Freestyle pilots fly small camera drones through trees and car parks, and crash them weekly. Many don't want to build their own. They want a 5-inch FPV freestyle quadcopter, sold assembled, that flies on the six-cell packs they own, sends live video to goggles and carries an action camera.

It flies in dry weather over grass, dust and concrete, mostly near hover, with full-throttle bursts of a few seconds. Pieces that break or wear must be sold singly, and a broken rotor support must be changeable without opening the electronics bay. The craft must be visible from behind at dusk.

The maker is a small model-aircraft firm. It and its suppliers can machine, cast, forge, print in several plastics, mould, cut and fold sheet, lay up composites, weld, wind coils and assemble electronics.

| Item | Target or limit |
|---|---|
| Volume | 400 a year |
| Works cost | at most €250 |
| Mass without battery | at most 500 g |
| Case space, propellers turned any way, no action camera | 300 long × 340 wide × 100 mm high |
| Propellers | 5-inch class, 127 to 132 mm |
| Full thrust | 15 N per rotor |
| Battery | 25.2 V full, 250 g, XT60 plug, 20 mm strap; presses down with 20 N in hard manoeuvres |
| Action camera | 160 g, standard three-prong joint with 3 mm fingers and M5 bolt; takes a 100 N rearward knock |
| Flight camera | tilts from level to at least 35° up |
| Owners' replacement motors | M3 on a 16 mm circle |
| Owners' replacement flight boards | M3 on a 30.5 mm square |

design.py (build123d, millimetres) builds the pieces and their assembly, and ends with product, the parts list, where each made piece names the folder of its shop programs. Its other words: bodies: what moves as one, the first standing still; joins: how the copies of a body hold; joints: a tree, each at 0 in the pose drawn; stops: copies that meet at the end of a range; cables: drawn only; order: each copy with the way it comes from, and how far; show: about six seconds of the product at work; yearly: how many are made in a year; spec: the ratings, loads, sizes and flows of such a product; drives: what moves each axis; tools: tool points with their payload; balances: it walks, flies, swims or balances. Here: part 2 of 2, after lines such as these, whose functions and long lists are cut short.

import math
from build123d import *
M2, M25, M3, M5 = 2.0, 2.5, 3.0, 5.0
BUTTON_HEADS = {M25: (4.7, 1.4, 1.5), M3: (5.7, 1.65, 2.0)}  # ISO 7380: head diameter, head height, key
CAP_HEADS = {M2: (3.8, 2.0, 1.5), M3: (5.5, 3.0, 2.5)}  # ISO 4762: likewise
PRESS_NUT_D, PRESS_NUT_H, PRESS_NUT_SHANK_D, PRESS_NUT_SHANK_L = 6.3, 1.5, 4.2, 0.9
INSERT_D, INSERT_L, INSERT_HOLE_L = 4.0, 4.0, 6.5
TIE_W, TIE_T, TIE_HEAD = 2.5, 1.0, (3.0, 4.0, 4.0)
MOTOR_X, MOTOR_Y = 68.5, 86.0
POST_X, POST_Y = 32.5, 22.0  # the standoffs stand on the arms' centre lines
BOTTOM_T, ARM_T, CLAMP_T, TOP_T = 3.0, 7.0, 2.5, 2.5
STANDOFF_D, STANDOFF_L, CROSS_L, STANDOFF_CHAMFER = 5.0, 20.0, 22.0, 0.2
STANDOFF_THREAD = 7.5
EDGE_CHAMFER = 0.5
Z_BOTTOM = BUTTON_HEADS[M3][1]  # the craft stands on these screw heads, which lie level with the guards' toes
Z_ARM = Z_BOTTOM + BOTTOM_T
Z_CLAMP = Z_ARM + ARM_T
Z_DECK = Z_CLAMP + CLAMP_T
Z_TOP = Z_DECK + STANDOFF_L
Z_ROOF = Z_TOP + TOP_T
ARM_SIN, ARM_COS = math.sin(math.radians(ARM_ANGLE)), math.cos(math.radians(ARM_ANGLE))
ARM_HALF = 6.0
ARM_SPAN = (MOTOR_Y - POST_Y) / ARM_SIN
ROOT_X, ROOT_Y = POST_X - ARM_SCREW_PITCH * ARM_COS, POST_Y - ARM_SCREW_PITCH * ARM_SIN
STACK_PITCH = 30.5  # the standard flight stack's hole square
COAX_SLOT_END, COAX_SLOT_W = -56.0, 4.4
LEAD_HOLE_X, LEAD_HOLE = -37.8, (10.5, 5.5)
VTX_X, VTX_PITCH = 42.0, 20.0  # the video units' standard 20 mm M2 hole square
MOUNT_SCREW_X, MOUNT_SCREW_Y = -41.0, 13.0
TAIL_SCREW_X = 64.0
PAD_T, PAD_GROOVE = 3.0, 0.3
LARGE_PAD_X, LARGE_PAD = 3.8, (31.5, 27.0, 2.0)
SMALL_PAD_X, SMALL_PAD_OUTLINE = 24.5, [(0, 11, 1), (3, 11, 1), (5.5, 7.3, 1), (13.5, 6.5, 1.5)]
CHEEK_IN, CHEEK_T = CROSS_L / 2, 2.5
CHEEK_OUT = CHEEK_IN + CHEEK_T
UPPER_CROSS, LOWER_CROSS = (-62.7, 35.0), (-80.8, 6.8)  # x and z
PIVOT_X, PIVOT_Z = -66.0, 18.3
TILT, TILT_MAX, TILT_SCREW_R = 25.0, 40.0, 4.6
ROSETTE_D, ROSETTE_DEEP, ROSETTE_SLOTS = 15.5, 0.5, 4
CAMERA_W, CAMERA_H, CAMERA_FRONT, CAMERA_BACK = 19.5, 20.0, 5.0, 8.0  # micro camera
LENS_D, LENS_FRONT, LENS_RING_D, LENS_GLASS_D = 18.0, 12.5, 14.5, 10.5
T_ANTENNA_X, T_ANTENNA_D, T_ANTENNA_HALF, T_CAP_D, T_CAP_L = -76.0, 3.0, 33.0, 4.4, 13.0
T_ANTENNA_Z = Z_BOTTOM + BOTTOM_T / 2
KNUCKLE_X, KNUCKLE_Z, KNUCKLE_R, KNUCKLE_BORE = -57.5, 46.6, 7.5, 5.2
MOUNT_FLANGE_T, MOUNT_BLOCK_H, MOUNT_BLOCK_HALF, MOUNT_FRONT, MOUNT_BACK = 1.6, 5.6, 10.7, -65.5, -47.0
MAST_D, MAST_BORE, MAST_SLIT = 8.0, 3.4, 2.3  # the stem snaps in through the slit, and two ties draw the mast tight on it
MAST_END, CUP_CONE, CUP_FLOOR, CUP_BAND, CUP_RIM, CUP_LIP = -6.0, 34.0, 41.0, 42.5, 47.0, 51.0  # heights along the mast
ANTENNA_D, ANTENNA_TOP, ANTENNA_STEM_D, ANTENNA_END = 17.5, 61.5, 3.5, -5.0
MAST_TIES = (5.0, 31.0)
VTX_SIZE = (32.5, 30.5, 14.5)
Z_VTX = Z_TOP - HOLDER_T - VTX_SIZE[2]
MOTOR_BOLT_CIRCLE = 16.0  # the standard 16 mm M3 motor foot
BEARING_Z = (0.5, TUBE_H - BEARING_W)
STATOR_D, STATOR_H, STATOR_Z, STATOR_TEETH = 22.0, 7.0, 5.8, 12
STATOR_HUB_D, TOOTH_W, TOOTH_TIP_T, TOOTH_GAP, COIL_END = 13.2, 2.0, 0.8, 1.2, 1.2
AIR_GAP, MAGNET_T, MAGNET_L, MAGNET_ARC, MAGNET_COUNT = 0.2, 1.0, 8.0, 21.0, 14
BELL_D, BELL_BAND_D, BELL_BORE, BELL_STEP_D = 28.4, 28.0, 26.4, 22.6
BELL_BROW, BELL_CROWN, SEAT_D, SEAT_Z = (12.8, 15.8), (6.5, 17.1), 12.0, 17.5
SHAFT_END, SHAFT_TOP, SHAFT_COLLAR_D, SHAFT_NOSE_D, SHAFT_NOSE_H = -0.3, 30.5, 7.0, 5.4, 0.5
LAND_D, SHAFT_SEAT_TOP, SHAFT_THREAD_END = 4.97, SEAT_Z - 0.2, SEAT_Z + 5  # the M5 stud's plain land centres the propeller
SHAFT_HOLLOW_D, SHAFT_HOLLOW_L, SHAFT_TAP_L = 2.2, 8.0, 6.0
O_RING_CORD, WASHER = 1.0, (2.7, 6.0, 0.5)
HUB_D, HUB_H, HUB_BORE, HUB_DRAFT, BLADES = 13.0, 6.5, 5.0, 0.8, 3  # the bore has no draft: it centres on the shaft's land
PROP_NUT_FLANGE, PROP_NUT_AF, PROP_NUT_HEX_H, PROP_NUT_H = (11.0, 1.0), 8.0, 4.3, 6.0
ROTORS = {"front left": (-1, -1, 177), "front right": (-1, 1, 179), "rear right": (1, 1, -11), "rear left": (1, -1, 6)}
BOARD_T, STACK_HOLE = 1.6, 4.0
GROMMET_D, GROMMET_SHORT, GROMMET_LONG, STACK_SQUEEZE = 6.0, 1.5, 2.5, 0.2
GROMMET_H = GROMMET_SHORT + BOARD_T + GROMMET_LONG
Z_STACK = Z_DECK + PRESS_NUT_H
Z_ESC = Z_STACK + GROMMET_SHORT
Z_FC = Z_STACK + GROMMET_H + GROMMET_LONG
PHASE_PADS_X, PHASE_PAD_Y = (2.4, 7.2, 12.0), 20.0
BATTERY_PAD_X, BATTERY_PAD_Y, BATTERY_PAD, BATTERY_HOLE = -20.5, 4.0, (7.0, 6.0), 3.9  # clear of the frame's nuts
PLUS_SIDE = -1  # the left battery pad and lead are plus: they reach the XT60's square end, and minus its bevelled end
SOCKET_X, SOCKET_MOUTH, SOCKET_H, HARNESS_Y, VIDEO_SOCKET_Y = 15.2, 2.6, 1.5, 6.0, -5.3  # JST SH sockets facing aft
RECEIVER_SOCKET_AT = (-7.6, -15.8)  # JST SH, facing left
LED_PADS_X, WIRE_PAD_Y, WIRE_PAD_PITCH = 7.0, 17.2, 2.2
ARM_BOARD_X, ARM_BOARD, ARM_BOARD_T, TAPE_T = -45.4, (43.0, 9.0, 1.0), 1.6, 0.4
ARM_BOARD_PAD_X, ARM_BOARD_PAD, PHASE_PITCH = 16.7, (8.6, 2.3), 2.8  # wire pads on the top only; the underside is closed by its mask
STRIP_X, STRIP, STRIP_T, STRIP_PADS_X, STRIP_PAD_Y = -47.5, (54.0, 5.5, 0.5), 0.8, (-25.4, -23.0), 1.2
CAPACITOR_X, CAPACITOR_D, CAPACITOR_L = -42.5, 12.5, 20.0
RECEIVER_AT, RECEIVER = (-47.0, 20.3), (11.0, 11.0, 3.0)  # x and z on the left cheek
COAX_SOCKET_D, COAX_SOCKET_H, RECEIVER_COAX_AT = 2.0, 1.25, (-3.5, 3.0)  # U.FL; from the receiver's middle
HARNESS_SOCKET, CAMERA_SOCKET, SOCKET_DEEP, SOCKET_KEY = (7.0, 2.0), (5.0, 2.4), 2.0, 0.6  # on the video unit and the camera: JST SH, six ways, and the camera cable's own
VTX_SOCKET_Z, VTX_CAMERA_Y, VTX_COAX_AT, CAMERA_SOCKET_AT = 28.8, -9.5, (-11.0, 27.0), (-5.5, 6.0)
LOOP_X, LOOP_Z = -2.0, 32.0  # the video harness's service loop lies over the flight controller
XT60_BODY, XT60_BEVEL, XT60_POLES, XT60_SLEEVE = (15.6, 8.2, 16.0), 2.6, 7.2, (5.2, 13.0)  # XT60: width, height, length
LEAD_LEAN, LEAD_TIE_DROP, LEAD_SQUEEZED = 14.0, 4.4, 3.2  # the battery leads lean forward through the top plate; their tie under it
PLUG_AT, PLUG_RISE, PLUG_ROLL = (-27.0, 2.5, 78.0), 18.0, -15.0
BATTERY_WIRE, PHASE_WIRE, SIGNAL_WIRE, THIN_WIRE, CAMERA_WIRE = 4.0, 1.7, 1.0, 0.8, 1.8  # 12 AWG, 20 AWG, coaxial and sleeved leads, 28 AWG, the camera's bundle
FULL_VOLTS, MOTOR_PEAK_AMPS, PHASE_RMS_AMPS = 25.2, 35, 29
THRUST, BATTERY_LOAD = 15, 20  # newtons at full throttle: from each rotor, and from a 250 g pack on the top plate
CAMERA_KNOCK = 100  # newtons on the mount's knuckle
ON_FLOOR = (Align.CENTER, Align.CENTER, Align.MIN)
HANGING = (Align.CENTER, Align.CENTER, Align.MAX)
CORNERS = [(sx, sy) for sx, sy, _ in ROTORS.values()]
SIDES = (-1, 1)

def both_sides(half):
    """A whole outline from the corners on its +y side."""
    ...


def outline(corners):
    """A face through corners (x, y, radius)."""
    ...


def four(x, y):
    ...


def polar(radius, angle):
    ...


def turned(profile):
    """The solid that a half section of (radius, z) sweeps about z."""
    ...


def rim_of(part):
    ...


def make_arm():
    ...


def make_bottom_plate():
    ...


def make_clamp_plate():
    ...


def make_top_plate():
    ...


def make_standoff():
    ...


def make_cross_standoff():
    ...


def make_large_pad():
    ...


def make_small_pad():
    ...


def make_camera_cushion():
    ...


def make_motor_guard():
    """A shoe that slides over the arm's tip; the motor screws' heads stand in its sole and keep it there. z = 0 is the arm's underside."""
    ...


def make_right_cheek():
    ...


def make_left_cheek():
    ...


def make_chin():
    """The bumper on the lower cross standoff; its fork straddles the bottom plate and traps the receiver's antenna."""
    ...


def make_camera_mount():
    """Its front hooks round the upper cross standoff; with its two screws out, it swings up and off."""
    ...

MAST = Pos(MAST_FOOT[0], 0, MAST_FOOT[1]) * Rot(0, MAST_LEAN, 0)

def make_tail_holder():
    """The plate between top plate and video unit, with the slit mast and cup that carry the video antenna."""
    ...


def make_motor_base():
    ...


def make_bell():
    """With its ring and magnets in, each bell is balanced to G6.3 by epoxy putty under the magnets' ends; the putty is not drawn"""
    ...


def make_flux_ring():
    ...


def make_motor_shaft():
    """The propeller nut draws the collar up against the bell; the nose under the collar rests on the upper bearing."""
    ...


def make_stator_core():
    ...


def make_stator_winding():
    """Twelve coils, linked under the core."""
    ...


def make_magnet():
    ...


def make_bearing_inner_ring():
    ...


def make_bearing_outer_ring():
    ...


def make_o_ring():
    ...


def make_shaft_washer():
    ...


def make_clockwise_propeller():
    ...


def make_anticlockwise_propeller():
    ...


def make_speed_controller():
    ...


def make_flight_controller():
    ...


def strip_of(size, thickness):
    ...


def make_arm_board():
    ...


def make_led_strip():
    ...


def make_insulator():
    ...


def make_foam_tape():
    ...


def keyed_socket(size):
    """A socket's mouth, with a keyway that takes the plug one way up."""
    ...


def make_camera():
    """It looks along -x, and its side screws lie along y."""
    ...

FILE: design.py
def make_camera_lens():
    with BuildPart() as lens:
        with BuildSketch():
            with BuildLine():
                Polyline((-LENS_FRONT + 0.2, 0), (-LENS_FRONT + 2, 0), (-LENS_FRONT + 2, LENS_GLASS_D / 2), (-LENS_FRONT + 1.4, LENS_GLASS_D / 2))
                TangentArc((-LENS_FRONT + 0.2, 0), (-LENS_FRONT + 1.4, LENS_GLASS_D / 2), tangent=(0, 1))
            make_face()
        revolve(axis=Axis.X)
    return lens.part


def make_video_unit():
    length, width, height = VTX_SIZE
    with BuildPart() as unit:
        with BuildSketch():
            RectangleRounded(length, width, 2)
        extrude(amount=height)
        with GridLocations(0, 3, 1, 7):  # cooling ribs
            Box(length - 8, 1.4, 1, align=ON_FLOOR, mode=Mode.SUBTRACT)
        with Locations((0, 0, height)), GridLocations(VTX_PITCH, VTX_PITCH, 2, 2):
            Hole(M2 / 2, 6)
        with BuildSketch(Plane.YZ.offset(-length / 2)):
            for y, size in ((-VIDEO_SOCKET_Y, HARNESS_SOCKET), (VTX_CAMERA_Y, CAMERA_SOCKET)):
                with Locations((y, VTX_SOCKET_Z - Z_VTX)):
                    add(keyed_socket(size))
        extrude(amount=SOCKET_DEEP, mode=Mode.SUBTRACT)
        with BuildSketch(Plane.YZ.offset(length / 2)):
            with Locations((VTX_COAX_AT[0], VTX_COAX_AT[1] - Z_VTX)):
                Circle(COAX_SOCKET_D / 2)
        extrude(amount=COAX_SOCKET_H)
    return unit.part


def make_video_antenna():
    head_r, stem_r = ANTENNA_D / 2, ANTENNA_STEM_D / 2
    with BuildPart() as antenna:
        add(turned([(0, ANTENNA_END), (stem_r, ANTENNA_END), (stem_r, CUP_FLOOR), (head_r, CUP_FLOOR), (head_r, ANTENNA_TOP), (0, ANTENNA_TOP)]))
        fillet(rim_of(antenna), 1.2)
    return antenna.part


def make_receiver_antenna():
    """A T dipole along y, with a cap on each end and its stem pointing aft."""
    with BuildPart() as antenna:
        Cylinder(T_ANTENNA_D / 2, 2 * (T_ANTENNA_HALF - T_CAP_D), rotation=(90, 0, 0))
        with BuildSketch():
            with Locations([(0, side * (T_ANTENNA_HALF - T_CAP_L / 2)) for side in SIDES]):
                SlotOverall(T_CAP_L, T_CAP_D, rotation=90)
            split(bisect_by=Plane.YZ)
        revolve(axis=Axis.Y)
        with BuildSketch(Plane.YZ):
            Rectangle(COAX_SLOT_W - 0.4, T_ANTENNA_D - 0.4)
        extrude(amount=10)
    return antenna.part


def make_receiver():
    with BuildPart() as receiver:
        add(strip_of((*RECEIVER[:2], 1), RECEIVER[2] - COAX_SOCKET_H))
        with Locations((RECEIVER_COAX_AT[0], -RECEIVER_COAX_AT[1], 0)):
            Cylinder(COAX_SOCKET_D / 2, RECEIVER[2], align=ON_FLOOR)
        with Locations((RECEIVER[0] / 5, 0, 0)):  # the sleeved radio chips and solder pads
            Box(0.6 * RECEIVER[0], RECEIVER[1] - 2, RECEIVER[2], align=ON_FLOOR)
    return receiver.part


def make_capacitor():
    with BuildPart() as capacitor:
        Cylinder(CAPACITOR_D / 2, CAPACITOR_L, rotation=(0, 90, 0))
        fillet(capacitor.edges().filter_by(GeomType.CIRCLE), 0.6)
    return capacitor.part


def make_battery_plug():
    """XT60, male, with a sleeve over each solder cup; it mates along +z. The square end (-x) is plus, the bevelled end minus."""
    width, height, length = XT60_BODY
    shroud = both_sides([(-width / 2, height / 2, 0.5), (width / 2 - XT60_BEVEL, height / 2, 0.5), (width / 2, height / 2 - XT60_BEVEL, 0.5)])
    with BuildPart() as plug:
        extrude(outline(shroud), length)
        with BuildSketch(Plane.XY.offset(length / 2)):
            add(outline(shroud))
            offset(amount=-0.8, kind=Kind.INTERSECTION)
        extrude(amount=length / 2, mode=Mode.SUBTRACT)
        with Locations([(-1, side * height / 2, length / 4) for side in SIDES]):  # finger grips
            Box(0.65 * width, 0.6, 0.45 * length, mode=Mode.SUBTRACT)
        with GridLocations(XT60_POLES, 0, 2, 1):
            Cylinder(1.75, length - 1, align=ON_FLOOR)
            Cone(BATTERY_WIRE / 2 + 0.4, XT60_SLEEVE[0] / 2, XT60_SLEEVE[1], align=HANGING)
    return plug.part


def make_grommet():
    flange_r, waist_r, top = GROMMET_D / 2, STACK_HOLE / 2, GROMMET_SHORT + BOARD_T
    return turned([(M3 / 2, 0), (flange_r, 0), (flange_r, GROMMET_SHORT), (waist_r, GROMMET_SHORT), (waist_r, top), (flange_r, top), (flange_r, GROMMET_H), (M3 / 2, GROMMET_H)])


def cable_tie(bundle, head_at):
    """A tie drawn tight round a bundle's section, with its head on the +x side."""
    with BuildPart() as tie:
        with BuildSketch():
            add(bundle)
            offset(amount=TIE_T)
        extrude(amount=TIE_W / 2, both=True)
        with Locations((head_at + TIE_HEAD[0] / 2, 0)):
            Box(*TIE_HEAD)
        extrude(bundle, TIE_W, both=True, mode=Mode.SUBTRACT)
    return tie.part


def make_mast_tie():
    return cable_tie(Circle(MAST_D / 2), MAST_D / 2)


def make_capacitor_tie():
    radius = CAPACITOR_D / 2
    return cable_tie(outline(both_sides([(-radius - BOTTOM_T, radius, 0.3), (radius, radius, radius - 0.05)])), radius)


def make_lead_tie():
    """It bites into both battery leads, and its head is too large for their hole, so that a pull on the plug ends at the top plate."""
    return cable_tie(SlotCenterToCenter(BATTERY_WIRE, LEAD_SQUEEZED, rotation=90), LEAD_SQUEEZED / 2)


def socket_screw(d, length, head, key, key_depth):
    with BuildPart() as screw:
        add(head)
        Cylinder(d / 2, length, align=HANGING)
        chamfer(screw.edges().group_by(Axis.Z)[0], 0.12 * d)
        with BuildSketch(Plane.XY.offset(head.bounding_box().max.Z)):
            RegularPolygon(key / 2, 6, major_radius=False)
        extrude(amount=-key_depth, mode=Mode.SUBTRACT)
    return screw.part


def button_screw(d, length):
    across, high, key = BUTTON_HEADS[d]
    with BuildPart() as head:
        with BuildSketch(Plane.XZ):
            with BuildLine():
                Polyline((0.65 * key, high), (0, high), (0, 0), (across / 2, 0), (across / 2, 0.15 * high))
                RadiusArc((across / 2, 0.15 * high), (0.65 * key, high), -0.5 * across)
            make_face()
        revolve(axis=Axis.Z)
    return socket_screw(d, length, head.part, key, 0.65 * high)


def cap_screw(d, length):
    across, high, key = CAP_HEADS[d]
    return socket_screw(d, length, turned([(0, 0), (across / 2, 0), (across / 2, high - 0.2), (across / 2 - 0.2, high), (0, high)]), key, 0.55 * high)


def lock_nut(d, across_flats, hex_h, height, flange=None):
    """A hexagon nut with a nylon insert in its crown."""
    corner_r, flat_r = across_flats / math.sqrt(3), across_flats / 2
    with BuildPart() as nut:
        with BuildSketch():
            RegularPolygon(flat_r, 6, major_radius=False)
        extrude(amount=height)
        add(turned([(0, 0), (corner_r + 0.1, 0), (corner_r + 0.1, hex_h - 0.5), (flat_r - 0.15, hex_h), (flat_r - 0.15, height - 0.6), (flat_r - 0.7, height), (0, height)]), mode=Mode.INTERSECT)
        if flange:
            add(turned([(0, 0), (flange[0] / 2, 0), (flange[0] / 2, flange[1]), (flat_r - 0.2, flange[1] + 0.7), (0, flange[1] + 0.7)]))
        Hole(d / 2)
    return nut.part


def make_propeller_nut():
    return lock_nut(M5, PROP_NUT_AF, PROP_NUT_HEX_H, PROP_NUT_H, PROP_NUT_FLANGE)


def make_stack_nut():
    return lock_nut(M3, 5.5, 2.4, 4.0)


def make_press_nut():
    return turned([(M3 / 2, -PRESS_NUT_SHANK_L), (PRESS_NUT_SHANK_D / 2, -PRESS_NUT_SHANK_L), (PRESS_NUT_SHANK_D / 2, 0), (PRESS_NUT_D / 2, 0), (PRESS_NUT_D / 2, PRESS_NUT_H), (M3 / 2, PRESS_NUT_H)])


def make_insert():
    return turned([(M3 / 2, -INSERT_L), (INSERT_D / 2, -INSERT_L), (INSERT_D / 2, 0), (M3 / 2, 0)])


# ================================================================ places
ARMS = [Pos(sx * MOTOR_X, sy * MOTOR_Y, Z_ARM) * Rot(0, 0, math.degrees(math.atan2(sy * ARM_SIN, sx * ARM_COS))) for sx, sy in CORNERS]
MOTORS = [arm * Pos(0, 0, ARM_T) for arm in ARMS]
SPINNERS = [Pos(sx * MOTOR_X, sy * MOTOR_Y, Z_CLAMP) * Rot(0, 0, blade) for sx, sy, blade in ROTORS.values()]
ARM_BOARDS = [motor * Pos(ARM_BOARD_X, 0, TAPE_T) for motor in MOTORS]
STRIPS = [ARMS[k] * Pos(STRIP_X, side * ARM_HALF, (ARM_T - EDGE_CHAMFER) / 2) * Rot(-90 * side, 0, 0) for k, side in ((3, 1), (2, -1))]
CAMERA = Pos(PIVOT_X, 0, PIVOT_Z) * Rot(0, TILT, 0)
PLUG = Pos(*PLUG_AT) * Rot(0, 90 - PLUG_RISE, 0) * Rot(0, 0, 90 + PLUG_ROLL)
CAPACITOR = Pos(CAPACITOR_X, 0, Z_ARM + CAPACITOR_D / 2)
LEAD_TIE = Pos(LEAD_HOLE_X, 0, Z_TOP + TOP_T / 2) * Rot(0, -LEAD_LEAN, 0) * Pos(0, 0, -LEAD_TIE_DROP)
STACK_POSTS = four(STACK_PITCH / 2, STACK_PITCH / 2)
UPWARD = Rot(180, 0, 0)  # a screw that is driven from below


def from_side(side):
    """Turns a screw so that its head lies on that side of the craft."""
    return Rot(-90 * side, 0, 0)


if __name__ == "__main__":
    arm, guard, post, cross, cushion = make_arm(), make_motor_guard(), make_standoff(), make_cross_standoff(), make_camera_cushion()
    base, core, winding, bell, flux_ring, shaft, magnet = make_motor_base(), make_stator_core(), make_stator_winding(), make_bell(), make_flux_ring(), make_motor_shaft(), make_magnet()
    inner_ring, outer_ring, o_ring, washer = make_bearing_inner_ring(), make_bearing_outer_ring(), make_o_ring(), make_shaft_washer()
    clockwise, anticlockwise, prop_nut = make_clockwise_propeller(), make_anticlockwise_propeller(), make_propeller_nut()
    arm_board, tape, strip, grommet, mast_tie = make_arm_board(), make_foam_tape(), make_led_strip(), make_grommet(), make_mast_tie()
    press_nut, stack_nut, insert = make_press_nut(), make_stack_nut(), make_insert()
    m3x8, m3x14, m3x18, m3x20 = button_screw(M3, 8), button_screw(M3, 14), button_screw(M3, 18), button_screw(M3, 20)
    motor_screw, shaft_screw, camera_screw, video_screw = cap_screw(M3, 10), button_screw(M25, 5), cap_screw(M2, 6), cap_screw(M2, 10)

    assembly = Compound(children=[
        Pos(0, 0, Z_BOTTOM) * make_bottom_plate(),  # Bottom plate-1
        *[place * arm for place in ARMS],  # Arm
        Pos(0, 0, Z_CLAMP) * make_clamp_plate(),  # Clamp plate-1
        *[Pos(x, y, Z_DECK) * press_nut for x, y in four(ROOT_X, ROOT_Y) + STACK_POSTS],  # Press nut
        *[Pos(x, y, Z_BOTTOM) * UPWARD * m3x14 for x, y in four(ROOT_X, ROOT_Y)],  # Root screw
        *[Pos(x, y, Z_BOTTOM) * UPWARD * m3x18 for x, y in four(POST_X, POST_Y)],  # Arm screw
        *[Pos(x, y, Z_DECK) * post for x, y in four(POST_X, POST_Y)],  # Standoff
        Pos(0, 0, Z_TOP) * make_top_plate(),  # Top plate-1
        *[Pos(x, y, Z_ROOF) * m3x8 for x, y in four(POST_X, POST_Y) + [(TAIL_SCREW_X, 0)]],  # Top screw
        Pos(LARGE_PAD_X, 0, Z_ROOF) * make_large_pad(),  # Large pad-1
        Pos(SMALL_PAD_X, 0, Z_ROOF) * make_small_pad(),  # Small pad-1

        *[place * guard for place in ARMS],  # Motor guard
        *[place * Pos(*polar(MOTOR_BOLT_CIRCLE / 2, 45 + 90 * k), 0) * UPWARD * motor_screw for place in ARMS for k in range(4)],  # Motor screw
        *[place * base for place in MOTORS],  # Motor base
        *[place * core for place in MOTORS],  # Stator core
        *[place * winding for place in MOTORS],  # Stator winding
        *[place * Pos(0, 0, z) * outer_ring for place in MOTORS for z in BEARING_Z],  # Bearing outer ring
        *[place * Pos(0, 0, z) * inner_ring for place in SPINNERS for z in BEARING_Z],  # Bearing inner ring
        *[place * shaft for place in SPINNERS],  # Motor shaft
        *[place * bell for place in SPINNERS],  # Bell
        *[place * flux_ring for place in SPINNERS],  # Flux ring
        *[place * Rot(0, 0, 360 / MAGNET_COUNT * k) * magnet for place in SPINNERS for k in range(MAGNET_COUNT)],  # Magnet
        *[place * Pos(0, 0, (SHAFT_END + BEARING_Z[0]) / 2) * o_ring for place in SPINNERS],  # O-ring
        *[place * Pos(0, 0, SHAFT_END - WASHER[2]) * washer for place in SPINNERS],  # Shaft washer
        *[place * Pos(0, 0, SHAFT_END - WASHER[2]) * UPWARD * shaft_screw for place in SPINNERS],  # Shaft screw
        *[place * Pos(0, 0, SEAT_Z) * clockwise for place in SPINNERS[0::2]],  # Clockwise propeller
        *[place * Pos(0, 0, SEAT_Z) * anticlockwise for place in SPINNERS[1::2]],  # Anticlockwise propeller
        *[place * Pos(0, 0, SEAT_Z + HUB_H) * prop_nut for place in SPINNERS],  # Propeller nut

        *[Pos(x, y, Z_CLAMP) * UPWARD * m3x20 for x, y in STACK_POSTS],  # Stack screw
        *[Pos(x, y, Z_STACK) * grommet for x, y in STACK_POSTS],  # Grommet
        *[Pos(x, y, Z_STACK + 2 * GROMMET_H) * UPWARD * grommet for x, y in STACK_POSTS],  # Grommet
        Pos(BATTERY_PAD_X, 0, Z_DECK) * make_insulator(),  # Insulator-1
        Pos(0, 0, Z_ESC) * make_speed_controller(),  # Speed controller-1
        Pos(0, 0, Z_FC) * make_flight_controller(),  # Flight controller-1
        *[Pos(x, y, Z_STACK + 2 * GROMMET_H - STACK_SQUEEZE) * stack_nut for x, y in STACK_POSTS],  # Stack nut
        *[place * Pos(0, 0, -TAPE_T) * tape for place in ARM_BOARDS],  # Foam tape
        *[place * arm_board for place in ARM_BOARDS],  # Arm board
        *[place * strip for place in STRIPS],  # LED strip
        CAPACITOR * make_capacitor(),  # Capacitor-1
        CAPACITOR * Rot(0, -90, 0) * make_capacitor_tie(),  # Capacitor tie-1
        LEAD_TIE * make_lead_tie(),  # Lead tie-1
        PLUG * make_battery_plug(),  # Battery plug-1

        Location() * make_left_cheek(),  # Left cheek-1
        Location() * make_right_cheek(),  # Right cheek-1
        *[Pos(x, y, Z_TOP) * insert for x, y in ((MOUNT_SCREW_X, -MOUNT_SCREW_Y), (MOUNT_SCREW_X, MOUNT_SCREW_Y), (TAIL_SCREW_X, 0))],  # Insert
        *[Pos(x, CHEEK_IN, z) * Rot(90, 0, 0) * cross for x, z in (UPPER_CROSS, LOWER_CROSS)],  # Cross standoff
        *[Pos(x, side * CHEEK_OUT, z) * from_side(side) * m3x8 for side in SIDES for x, z in (UPPER_CROSS, LOWER_CROSS)],  # Nose screw
        Location() * make_chin(),  # Chin-1
        Pos(T_ANTENNA_X, 0, T_ANTENNA_Z) * make_receiver_antenna(),  # Receiver antenna-1
        Pos(RECEIVER_AT[0], -CHEEK_IN, RECEIVER_AT[1]) * from_side(1) * make_receiver(),  # Receiver-1
        CAMERA * make_camera(),  # Camera-1
        CAMERA * make_camera_lens(),  # Camera lens-1
        *[CAMERA * Pos(0, side * CAMERA_W / 2, 0) * from_side(side) * cushion for side in SIDES],  # Camera cushion
        *[CAMERA * Pos(x, side * (CHEEK_OUT - ROSETTE_DEEP), 0) * from_side(side) * camera_screw for side in SIDES for x in (0, TILT_SCREW_R)],  # Camera screw
        Location() * make_camera_mount(),  # Camera mount-1
        *[Pos(MOUNT_SCREW_X, side * MOUNT_SCREW_Y, Z_ROOF + MOUNT_FLANGE_T) * m3x8 for side in SIDES],  # Mount screw

        Location() * make_tail_holder(),  # Tail holder-1
        Pos(VTX_X, 0, Z_VTX) * make_video_unit(),  # Video unit-1
        *[Pos(VTX_X + x, y, Z_ROOF) * video_screw for x, y in four(VTX_PITCH / 2, VTX_PITCH / 2)],  # Video screw
        MAST * make_video_antenna(),  # Video antenna-1
        *[MAST * Pos(0, 0, height) * Rot(0, 0, -30) * mast_tie for height in MAST_TIES],  # Mast tie
    ])


# ================================================================ product
def copies(name, *numbers):
    return [f"{name}-{n}" for n in numbers]


def of_motor(name, k, each=1):
    """The copies of a piece that belong to motor k, counted from 0."""
    return copies(name, *range(k * each + 1, (k + 1) * each + 1))


def propeller_of(k):
    return f"{'Anticlockwise' if k % 2 else 'Clockwise'} propeller-{k // 2 + 1}"


def made(folder, material, finish, **more):
    return {"folder": folder, "material": material, "finish": finish, **more}


def bought(name, material, finish, grams, **more):
    return {"bought": name, "material": material, "finish": finish, "grams": grams, **more}


def thread(male, d, pitch, start, end):
    return {"male": male, "d": d, "pitch": pitch, "from": list(start), "to": list(end)}


def end_threads(length):
    return [thread(False, M3, 0.5, (0, 0, start), (0, 0, end)) for start, end in ((0, STANDOFF_THREAD), (length, length - STANDOFF_THREAD))]


def point(place, *xyz):
    return [round(v, 2) for v in (place * Pos(*xyz)).position]


def way(place, *xyz):
    return [round(v, 3) for v in ((place * Pos(*xyz)).position - place.position).normalized()]


def cable(d, finish, *through):
    """Each station is a point on the frame, or a body and a point, and then the cable's direction there."""
    return {"d": d, "finish": finish, "through": [list(s) if len(s) == 3 else ["frame", *s] for s in through]}


CARBON, ALLOY = "phenolic laminate", "aluminium 7075-T6"
NYLON, TPU = "PA12", "TPU"  # the TPU is of 95 Shore A
CARBON_BLACK, GREY, BLACK = "#2f3032 plastic", "#8e9194 plastic", "#1c1c1e plastic"
STATOR, CAMERA_UNIT = "wound stator 2207, 12 slots, 1855 KV, 35 A, for a brushless outrunner motor", "HD FPV micro camera with lens"
ONE_TO_FOUR = (1, 2, 3, 4)

PIECES = {
    "Bottom plate": made("bottom_plate", CARBON, CARBON_BLACK),
    "Arm": made("arm", CARBON, CARBON_BLACK),
    "Clamp plate": made("clamp_plate", CARBON, CARBON_BLACK),
    "Top plate": made("top_plate", CARBON, CARBON_BLACK),
    "Standoff": made("standoff", ALLOY, "black anodised", threads=end_threads(STANDOFF_L)),
    "Cross standoff": made("cross_standoff", ALLOY, "black anodised", threads=end_threads(CROSS_L)),
    "Large pad": made("large_pad", "rubber", "black rubber"),
    "Small pad": made("small_pad", "rubber", "black rubber"),
    "Camera cushion": made("camera_cushion", "rubber", "black rubber"),
    "Insulator": made("insulator", "rubber", "black rubber"),
    "Motor guard": made("motor_guard", TPU, GREY),
    "Left cheek": made("left_cheek", NYLON, CARBON_BLACK),
    "Right cheek": made("right_cheek", NYLON, CARBON_BLACK),
    "Chin": made("chin", TPU, GREY),
    "Camera mount": made("camera_mount", TPU, GREY),
    "Tail holder": made("tail_holder", TPU, GREY),
    "Motor base": made("motor_base", ALLOY, "#3a3835 anodised"),
    "Bell": made("bell", ALLOY, "#7d756a anodised"),
    "Flux ring": made("flux_ring", "mild steel S235", "zinc steel"),
    "Motor shaft": made("motor_shaft", "stainless steel 420", "stainless steel",
                        threads=[thread(True, M5, 0.8, (0, 0, SHAFT_THREAD_END), (0, 0, SHAFT_TOP)), thread(False, M25, 0.45, (0, 0, SHAFT_END), (0, 0, SHAFT_END + SHAFT_TAP_L))]),
    "Clockwise propeller": made("clockwise_propeller", "PC", "#e62a3e plastic"),
    "Anticlockwise propeller": made("anticlockwise_propeller", "PC", "#e62a3e plastic"),
    "Speed controller": made("speed_controller", "FR4", BLACK),
    "Flight controller": made("flight_controller", "FR4", BLACK),
    "Arm board": made("arm_board", "FR4", "white plastic"),
    "LED strip": made("led_strip", "FR4", BLACK),
    "Stator core": bought(STATOR, "electrical steel", "dark grey steel", 7.5),
    "Stator winding": bought(STATOR, "copper", "copper", 5.0),
    "Magnet": bought("arc magnet N52H, 8 x 4.3 x 1", "neodymium", "nickel", 0.25),
    "Bearing inner ring": {"bought": "BEARING 684"},
    "Bearing outer ring": {"bought": "BEARING 684"},
    "O-ring": {"bought": "ORING 4x1"},
    "Shaft washer": {"bought": "ISO7089 M2.5"},
    "Shaft screw": {"bought": "ISO7380 M2.5x5"},
    "Propeller nut": bought("flanged nylon-insert lock nut M5, low", "aluminium", "aluminium", 0.6, threads=[thread(False, M5, 0.8, (0, 0, 0), (0, 0, PROP_NUT_H))]),
    "Press nut": {"bought": "CLINCH M3"},
    "Insert": {"bought": "INSERT M3x4"},
    "Stack nut": {"bought": "ISO10511 M3"},
    "Root screw": {"bought": "ISO7380 M3x14", "finish": "stainless steel"},
    "Motor screw": {"bought": "ISO4762 M3x10", "finish": "stainless steel"},
    "Arm screw": {"bought": "ISO7380 M3x18", "finish": "stainless steel"},
    "Stack screw": {"bought": "ISO7380 M3x20", "finish": "blackened steel"},
    "Top screw": {"bought": "ISO7380 M3x8", "finish": "stainless steel"},
    "Nose screw": {"bought": "ISO7380 M3x8", "finish": "stainless steel"},
    "Mount screw": {"bought": "ISO7380 M3x8", "finish": "stainless steel"},
    "Camera screw": {"bought": "ISO4762 M2x6", "finish": "blackened steel"},
    "Video screw": {"bought": "ISO4762 M2x10", "finish": "blackened steel"},
    "Grommet": bought("flight stack damping grommet M3", "silicone", "black rubber", 0.1),
    "Foam tape": bought("double-sided foam tape 9 x 0.4", "foam", "black rubber", 0.1),
    "Mast tie": bought("cable tie 2.5 x 100, nylon, 80 N", "pa66", BLACK, 0.2, flexible=True),
    "Capacitor tie": bought("cable tie 2.5 x 100, nylon, 80 N", "pa66", BLACK, 0.2, flexible=True),
    "Lead tie": bought("cable tie 2.5 x 100, nylon, 80 N", "pa66", BLACK, 0.2, flexible=True),
    "Capacitor": bought("low-ESR electrolytic capacitor 1000 uF 35 V, 12.5 x 20", "aluminium", BLACK, 3.5),
    "Battery plug": bought("XT60 battery plug, male, 60 A, with sleeves", "nylon", "#2b2d30 plastic", 4.0),
    "Camera": bought(CAMERA_UNIT, "aluminium", BLACK, 7.5,
                     threads=[thread(False, M2, 0.4, (x, side * CAMERA_W / 2, 0), (x, side * (CAMERA_W / 2 - 4), 0)) for side in SIDES for x in (0, TILT_SCREW_R)]),
    "Camera lens": bought(CAMERA_UNIT, "glass", "#20202c plastic", 0.5),
    "Video unit": bought("HD video transmitter 5.8 GHz, 7.4 to 26.4 V, 9 W", "aluminium", "black anodised", 28,
                         threads=[thread(False, M2, 0.4, (x, y, VTX_SIZE[2]), (x, y, VTX_SIZE[2] - 6)) for x, y in four(VTX_PITCH / 2, VTX_PITCH / 2)]),
    "Video antenna": bought("video antenna 5.8 GHz, circularly polarised", "plastic", "#26282c plastic", 4.0),
    "Receiver": bought("radio receiver 2.4 GHz, 5 V, sleeved", "plastic", BLACK, 0.6),
    "Receiver antenna": bought("T dipole antenna 2.4 GHz", "plastic", BLACK, 1.0),
}

BODIES, JOINTS, DRIVES, MOTOR_STEPS = {"frame": ["Bottom plate-1"]}, [], [], []
JOINS = [[nut, "Clamp plate-1", "press"] for nut in copies("Press nut", *range(1, 9))]
JOINS += [["Insert-1", "Left cheek-1", "press"], ["Insert-2", "Right cheek-1", "press"], ["Insert-3", "Tail holder-1", "press"],  # knurled and melted in
          ["Large pad-1", "Top plate-1", "glue"], ["Small pad-1", "Top plate-1", "glue"], ["LED strip-1", "Arm-4", "glue"], ["LED strip-2", "Arm-3", "glue"],
          ["Insulator-1", "Clamp plate-1", "glue"], ["Receiver-1", "Left cheek-1", "glue"],  # pads, strips and receiver stick by insulating adhesive film, which is not drawn
          ["Capacitor tie-1", "Capacitor-1", "tie"], ["Capacitor tie-1", "Bottom plate-1", "tie"], ["Mast tie-1", "Tail holder-1", "tie"], ["Mast tie-2", "Tail holder-1", "tie"],
          ["Video antenna-1", "Tail holder-1", "press"],  # pushed in, then clamped by the ties round the slit mast
          ["Camera lens-1", "Camera-1", "glue"]]  # screwed in and locked by the camera's maker
THREAD_LOCK = "glue"  # medium thread lock, which a key undoes
UP, DOWN, LEFT, RIGHT, FORWARD = [0, 0, 1], [0, 0, -1], [0, -1, 0], [0, 1, 0], [-1, 0, 0]


def put(what, source, travel=30):
    return {"put": what if isinstance(what, list) else [what], "from": source, "travel": travel}

for k, name in enumerate(ROTORS):
    n = k + 1
    inner, outer, magnets = of_motor("Bearing inner ring", k, 2), of_motor("Bearing outer ring", k, 2), of_motor("Magnet", k, MAGNET_COUNT)
    BODIES[f"{name} rotor"] = [f"{piece}-{n}" for piece in ("Bell", "Motor shaft", "Flux ring", "O-ring", "Shaft washer", "Shaft screw", "Propeller nut")] + inner + magnets + [propeller_of(k)]
    JOINTS.append({"name": name, "type": "hinge", "on": "frame", "moves": f"{name} rotor", "at": point(MOTORS[k], 0, 0, 0), "axis": UP if k % 2 else DOWN})
    DRIVES.append({"joint": name, "by": [f"Stator core-{n}", f"Bell-{n}"], "rated": 0.10, "peak": 0.18, "speed": 30000 * 6})
    JOINS += [[ring, f"Motor base-{n}", "press"] for ring in outer]
    JOINS += [[ring, f"Motor shaft-{n}", "press"] for ring in inner]  # a light push fit on the ground journal
    JOINS += [[screw, f"Motor base-{n}", THREAD_LOCK] for screw in of_motor("Motor screw", k, 4)]
    JOINS += [[f"Shaft screw-{n}", f"Motor shaft-{n}", THREAD_LOCK], [f"Root screw-{n}", f"Press nut-{n}", THREAD_LOCK], [f"Stack screw-{n}", f"Press nut-{n + 4}", THREAD_LOCK],
              [f"Arm screw-{n}", f"Standoff-{n}", THREAD_LOCK], [f"Top screw-{n}", f"Standoff-{n}", THREAD_LOCK], [f"Nose screw-{n}", f"Cross standoff-{k % 2 + 1}", THREAD_LOCK]]
    JOINS += [[magnet_copy, f"Flux ring-{n}", "glue"] for magnet_copy in magnets]
    JOINS += [[f"Stator core-{n}", f"Motor base-{n}", "glue"], [f"Flux ring-{n}", f"Bell-{n}", "press"], [f"Motor shaft-{n}", f"Bell-{n}", "press"],
              [f"Foam tape-{n}", f"Arm-{n}", "glue"], [f"Arm board-{n}", f"Foam tape-{n}", "glue"]]
    MOTOR_STEPS += [
        {"group": f"{name} bell", "steps": [{"put": [f"Bell-{n}"]}, put(f"Motor shaft-{n}", DOWN), put(f"Flux ring-{n}", DOWN, 12), put(magnets, DOWN, 12)]},
        # A tubular anvil backs the upper inner ring through the empty lower seat as the shaft goes in; the lower bearing follows under a flat punch on both its rings.
        {"group": f"{name} motor", "steps": [{"put": [f"Motor base-{n}"]}, put([inner[1], outer[1]], UP, 8), put([f"Stator core-{n}", f"Stator winding-{n}"], UP, 12), put(f"@{name} bell", UP, 20),
                                             put([inner[0], outer[0]], DOWN, 8), put(f"O-ring-{n}", DOWN, 5), put(f"Shaft washer-{n}", DOWN, 5), put(f"Shaft screw-{n}", DOWN, 8)]},
        put(f"Motor guard-{n}", way(ARMS[k], 1, 0, 0), 35), put(f"@{name} motor", UP, 20), put(of_motor("Motor screw", k, 4), DOWN, 16)]

BODIES["camera"] = ["Camera-1", "Camera lens-1", *copies("Camera cushion", 1, 2), *copies("Camera screw", *ONE_TO_FOUR)]
# The tilt is set with the camera's four screws eased, and locked by tightening them; the squeezed cushions grip, and keep the screws in tension.
JOINTS.append({"name": "camera tilt", "type": "hinge", "on": "frame", "moves": "camera", "at": [PIVOT_X, 0, PIVOT_Z], "axis": RIGHT, "range": [-TILT, TILT_MAX - TILT],
               "holds_by": ["Camera cushion-1", "Left cheek-1"]})

ORDER = [
    {"put": ["Bottom plate-1"]},
    *[put(f"Arm-{n}", UP, 10) for n in ONE_TO_FOUR],
    {"group": "clamp plate", "steps": [{"put": ["Clamp plate-1"]}, put(copies("Press nut", *range(1, 9)), UP, 5), put(copies("Stack screw", *ONE_TO_FOUR), DOWN, 22)]},
    put("@clamp plate", UP, 15),
    put(copies("Root screw", *ONE_TO_FOUR), DOWN, 16), put(copies("Arm screw", *ONE_TO_FOUR), DOWN, 20), put(copies("Standoff", *ONE_TO_FOUR), UP, 10),
    *MOTOR_STEPS,
    put(copies("Foam tape", *ONE_TO_FOUR), UP, 10), put(copies("Arm board", *ONE_TO_FOUR), UP, 10),
    *[put(f"LED strip-{n}", way(place, 0, 0, 1), 10) for n, place in enumerate(STRIPS, 1)],
    put("Insulator-1", UP, 10), put("Capacitor-1", UP), {"put": ["Capacitor tie-1"], "in_place": "tied"},
    {"group": "speed controller", "steps": [{"put": ["Speed controller-1"]}, put(copies("Grommet", *ONE_TO_FOUR), DOWN, 8)]}, put("@speed controller", UP, 20),
    {"group": "flight controller", "steps": [{"put": ["Flight controller-1"]}, put(copies("Grommet", 5, 6, 7, 8), UP, 8)]}, put("@flight controller", UP, 15),
    put(copies("Stack nut", *ONE_TO_FOUR), UP, 10),
    put("Receiver antenna-1", FORWARD, 15),
    {"group": "camera cage", "steps": [
        {"put": ["Right cheek-1"]}, put("Insert-2", UP, 8),
        put("Camera cushion-2", LEFT, 10), put(["Camera-1", "Camera lens-1"], LEFT, 25), put(copies("Camera screw", 3, 4), RIGHT, 10), put("Camera cushion-1", LEFT, 10),
        put("Left cheek-1", LEFT, 10), put("Insert-1", UP, 8), put("Receiver-1", RIGHT, 8), put(copies("Camera screw", 1, 2), LEFT, 10)]},
    put("@camera cage", UP, 40),
    {"group": "chin", "steps": [{"put": ["Chin-1"]}, put("Cross standoff-2", LEFT, 25)]},
    put("@chin", FORWARD, 20), put("Nose screw-2", LEFT, 10), put("Nose screw-4", RIGHT, 10),
    {"group": "top deck", "steps": [
        {"put": ["Tail holder-1"]}, put("Insert-3", UP, 8), put("Top plate-1", UP, 10), put("Top screw-5", UP, 10), put("Video unit-1", DOWN, 10), put(copies("Video screw", *ONE_TO_FOUR), UP, 12)]},
    put("@top deck", UP, 25), put(copies("Top screw", *ONE_TO_FOUR), UP, 10),
    put("Camera mount-1", UP, 15), put("Cross standoff-1", FORWARD, 15), put("Nose screw-1", LEFT, 10), put("Nose screw-3", RIGHT, 10),
    put(copies("Mount screw", 1, 2), UP, 10), put(["Large pad-1", "Small pad-1"], UP, 10),
    put("Video antenna-1", way(MAST, 0, 0, 1), 60), {"put": copies("Mast tie", 1, 2), "in_place": "tied"},
    {"put": ["Lead tie-1"], "in_place": "tied"}, put("Battery plug-1", way(PLUG, 0, 0, 1), 20),
    put([propeller_of(k) for k in range(4)], UP, 15), put(copies("Propeller nut", *ONE_TO_FOUR), UP, 10),
]

# Supply rails, and what hangs on them:
#   battery, 25.2 V, some 7 A in a hover, 116 A in a climb, which the speed controller is sized for, and 140 A for seconds: XT60 plug, two 12 AWG leads, speed controller;
#     the capacitor and a suppressor lie across its pads. The plug bears 60 A without end, which empties the pack in 80 seconds.
#   motor phases, 35 A peak and 29 A steady each: three 40 V half bridges a motor, three 20 AWG wires, arm board, three 20 AWG leads, stator winding
#   battery, 1 A: eight-way harness, seven ways used, to the flight controller and its own suppressor, with the four motor signals and the current signal
#   9 V, 1 A drawn, from a 36 V converter on the flight controller: six-way harness, five ways used, to the video unit, which feeds the camera through its own cable
#   5 V, from a second converter or from USB, each through a diode: receiver and the 3.3 V regulator
#   5 V, 1.5 A drawn, from a third: the buzzer and both LED strips, whose data is chained from left to right
#   12 V and 3.3 V, on the speed controller: its gate drivers and its processors
#   3.3 V, 0.6 A, on the flight controller: processor, gyro, barometer and log memory
# Both harnesses and the receiver's wires end in keyed JST SH plugs, and the camera and antenna leads in their units' own; the sockets are drawn and the plugs are not
# The video harness, the camera cable and the receiver's antenna lead are long enough to be plugged in before the top deck and the camera cage come down.
# There is no fuse, brake or encoder. The radio's arming switch, or loss of signal, cuts all four drives; unplugging isolates them.
ESC_TOP, FC_TOP, AFT, BLACK_WIRE = Z_ESC + BOARD_T, Z_FC + BOARD_T, [1, 0, 0], "black rubber"
SOCKET_END, VTX_FRONT, RECEIVER_FACE = SOCKET_X + SOCKET_MOUTH, VTX_X - VTX_SIZE[0] / 2, RECEIVER[2] - CHEEK_IN
CABLES = []
for side, sleeve_colour in ((PLUS_SIDE, "red plastic"), (-PLUS_SIDE, "black plastic")):
    CABLES += [
        cable(BATTERY_WIRE, BLACK_WIRE, ([BATTERY_PAD_X, side * BATTERY_PAD_Y, ESC_TOP + BATTERY_WIRE / 2], [-1, -side * 0.2, 0]), (point(LEAD_TIE, 0, side * BATTERY_WIRE / 2, 0), way(LEAD_TIE, 0, 0, 1)),
              ([-45.3, 1.5 + side * 2.8, 65], [0, 0.1, 1]), (point(PLUG, side * XT60_POLES / 2, 0, -XT60_SLEEVE[1]), way(PLUG, 0, 0, 1))),
        cable(SIGNAL_WIRE, sleeve_colour, (point(CAPACITOR, CAPACITOR_L / 2, side * 2.5, 2.5), [1, 0, 0.6]), ([-28.5, side * 3.3, Z_DECK + 1.2], [1, side * 0.2, 0.35]),
              ([BATTERY_PAD_X, side * BATTERY_PAD_Y, Z_ESC - SIGNAL_WIRE / 2], [1, 0, 0.1]))]
for (sx, sy), motor, board in zip(CORNERS, MOTORS, ARM_BOARDS):
    inboard, on_pad = sx * sy, ARM_BOARD_T + PHASE_WIRE / 2  # inboard: the side of the arm that faces the craft's waist
    for k, pad_x in enumerate(PHASE_PADS_X):
        lane = inboard * (1 - k) * PHASE_PITCH
        CABLES += [
            cable(PHASE_WIRE, BLACK_WIRE, ([sx * pad_x, sy * PHASE_PAD_Y, ESC_TOP + PHASE_WIRE / 2], [sx * 0.5, sy, 0.15]),
                  ([sx * (pad_x / 2 + 13), sy * (28.5 - 1.9 * k), 15.5 + 1.3 * k], [sx, 0, -0.1]), (point(motor, -ARM_SPAN + 2, inboard * (8.5 - 2 * k), 4.2 + 0.4 * k), way(motor, 1, -inboard * 0.9, -0.1)),
                  (point(board, -ARM_BOARD_PAD_X, lane, on_pad), way(board, 1, -inboard * 0.5, -0.15))),
            cable(PHASE_WIRE, BLACK_WIRE, (point(board, ARM_BOARD_PAD_X, lane, on_pad), way(board, 1, 0, 0)), (point(motor, -BELL_D / 2, lane * 0.7, 2.4), way(motor, 1, 0, 0)),
                  (point(motor, -8.6, lane * 0.7, STATOR_Z - COIL_END - 0.7), way(motor, 1, 0, 0.6)))]
ON_FC, ON_STRIP = FC_TOP + THIN_WIRE / 2, STRIP_T + THIN_WIRE / 2
for pin, colour in ((0, "red"), (1, "black"), (2, "yellow"), (4, "white"), (5, "white"), (6, "white"), (7, "white")):  # battery, ground, current, four motor signals
    y = HARNESS_Y + pin - 3.5
    CABLES.append(cable(THIN_WIRE, f"{colour} plastic", ([SOCKET_END, y, ESC_TOP + SOCKET_H], AFT), ([22.5, y, (ESC_TOP + FC_TOP) / 2 + SOCKET_H], UP), ([SOCKET_END, y, FC_TOP + SOCKET_H], FORWARD)))
for pin, colour in enumerate(("red", "black", "white", "grey", "brown")):  # 9 V, ground, two serial lines, signal ground
    y = VIDEO_SOCKET_Y + pin - 2.5
    CABLES.append(cable(THIN_WIRE, f"{colour} plastic", ([SOCKET_END, y, FC_TOP + SOCKET_H], AFT), ([21, y, (FC_TOP + SOCKET_H + LOOP_Z) / 2], UP), ([SOCKET_END, y, LOOP_Z], FORWARD),
                        ([LOOP_X, y, LOOP_Z], FORWARD), ([LOOP_X + y, 0, LOOP_Z], RIGHT), ([LOOP_X, -y, LOOP_Z], AFT), ([12, -y, LOOP_Z], AFT), ([VTX_FRONT - 1, -y, VTX_SOCKET_Z], AFT),
                        ([VTX_FRONT + SOCKET_DEEP, -y, VTX_SOCKET_Z], AFT)))
for pin, colour in enumerate(("red", "black", "white", "yellow")):  # 5 V, ground, two serial lines
    CABLES.append(cable(THIN_WIRE, f"{colour} plastic", ([RECEIVER_SOCKET_AT[0] + pin - 1.5, RECEIVER_SOCKET_AT[1] - SOCKET_MOUTH, FC_TOP + SOCKET_H], [-0.2, -1, 0]), ([-15, -20.5 - 0.5 * pin, 26.5 - 0.8 * pin], [-1, 0, -0.1]),
                        ([-27, -15.5, 25 - 1.2 * pin], [-1, 0.7, -0.2]), ([RECEIVER_AT[0] + RECEIVER[0] / 2, RECEIVER[2] / 2 - CHEEK_IN, RECEIVER_AT[1] + 3 - 2 * pin], FORWARD)))
SUPPLY_PAD, DATA_PAD = STRIP_PADS_X
STRIP_WIRES = [("red", SUPPLY_PAD, STRIP_PAD_Y), ("black", SUPPLY_PAD, -STRIP_PAD_Y), ("green", DATA_PAD, STRIP_PAD_Y)]  # 5 V, ground, data in
for side, strip, wires in zip(SIDES, STRIPS, (STRIP_WIRES, STRIP_WIRES[:2])):
    for pin, (colour, x, y) in enumerate(wires):
        CABLES.append(cable(THIN_WIRE, f"{colour} plastic", ([LED_PADS_X + (pin + 2 - len(wires)) * WIRE_PAD_PITCH, side * WIRE_PAD_Y, ON_FC], [0.6, side, 0.1]), ([16, side * (21 - 0.5 * pin), 24.4 + 0.8 * pin], [1, 0, -0.2]),
                            ([31, side * 17.6, 15.6 + 0.8 * pin], [1, 0, -0.5]), ([39 + pin, side * 12, 12.5], [0, -side * 0.1, -1]), (point(strip, x, y, ON_STRIP), way(strip, 1, 0, -0.2))))
CABLES += [
    cable(THIN_WIRE, "green plastic", (point(STRIPS[0], DATA_PAD, -STRIP_PAD_Y, ON_STRIP), way(STRIPS[0], -1, 0, 0.3)), ([35, 0, 8], RIGHT),
          (point(STRIPS[1], DATA_PAD, STRIP_PAD_Y, ON_STRIP), way(STRIPS[1], 1, 0, -0.3))),
    cable(CAMERA_WIRE, BLACK_WIRE, ("camera", point(CAMERA, CAMERA_BACK - SOCKET_DEEP, *CAMERA_SOCKET_AT), way(CAMERA, 1, 0, 0)), ([-50, -3.5, 19.6], [1, 0.6, 0]), ([-45, 4, 22], [0.3, 1, 0.3]),
          ([-38, 8, 22.5], [1, 0, 0]), ([-28, 4, 27], [0.6, -0.8, 0.5]), ([-20, -6, 31.5], [0.7, -1, 0.1]), ([-8, -10, 32], AFT), ([12, -10, 31.5], [1, 0, -0.1]), ([VTX_FRONT + SOCKET_DEEP, VTX_CAMERA_Y, VTX_SOCKET_Z], AFT)),
    cable(SIGNAL_WIRE, BLACK_WIRE, ([VTX_X + VTX_SIZE[0] / 2 + COAX_SOCKET_H, *VTX_COAX_AT], AFT), ([65, -14, 23], [0.3, 0, -1]), ([69, -8, 18.5], [0.5, 1, 0]), (point(MAST, 0, 0, ANTENNA_END - 3), way(MAST, 0, 0, 1)),
          (point(MAST, 0, 0, ANTENNA_END), way(MAST, 0, 0, 1))),
    cable(SIGNAL_WIRE, BLACK_WIRE, ([RECEIVER_AT[0] + RECEIVER_COAX_AT[0], RECEIVER_FACE + SIGNAL_WIRE / 2, RECEIVER_AT[1] + RECEIVER_COAX_AT[1]], DOWN), ([-50.5, -8.3, 16], [0, -0.2, -1]), ([-46, -9.3, 12.2], AFT),
          ([-37.5, -9.3, 12.2], AFT), ([-34.2, -9.3, 8.9], DOWN), ([-37.5, -9.3, 5.6], FORWARD), ([-47, -9.3, 5.6], FORWARD), ([-54, -5, 5.8], [-0.7, 1, 0]),
          ([-60, 0, T_ANTENNA_Z], [-1, 0, -0.1]), ([T_ANTENNA_X + 10, 0, T_ANTENNA_Z], FORWARD)),
]

product = {
    "name": "5-inch FPV freestyle quadcopter",
    "yearly": 400,
    "pieces": PIECES,
    "bodies": BODIES,
    "joins": JOINS,
    "joints": JOINTS,
    "stops": [{"joint": "camera tilt", "at": at, "between": ["Camera screw-2", "Left cheek-1"]} for at in (-TILT, TILT_MAX - TILT)],
    "drives": DRIVES,
    "balances": True,
    "tools": [{"on": "Camera mount-1", "at": [KNUCKLE_X, 0, KNUCKLE_Z], "payload_kg": 0.16},  # the action camera
              {"on": "Large pad-1", "at": [LARGE_PAD_X, 0, Z_ROOF + PAD_T], "payload_kg": 0.25}],  # the battery, on its own strap
    "cables": CABLES,
    "order": ORDER,
    "show": [{"move": {"camera tilt": -TILT}, "seconds": 0.7}, {"move": {"camera tilt": TILT_MAX - TILT}, "seconds": 0.8}, {"light": True, "seconds": 0.5},
             {"move": {name: 360 for name in ROTORS}, "seconds": 1.2}, {"move": {name: 3240 for name in ROTORS}, "seconds": 3, "steady": True}],
    "spec": {"grams": 400,
             "volts": FULL_VOLTS, "mates": [["Arm-1", f"PCD {MOTOR_BOLT_CIRCLE:g}"], ["Clamp plate-1", f"holes {STACK_PITCH:g}"]],
             "loads": [{"on": f"Motor base-{n}", "newtons": THRUST, "way": UP} for n in (1, 3)] + [{"on": "Large pad-1", "newtons": BATTERY_LOAD, "way": DOWN},
                      {"on": "Camera mount-1", "newtons": CAMERA_KNOCK, "way": AFT, "at": [KNUCKLE_X, 0, KNUCKLE_Z]}]},
}
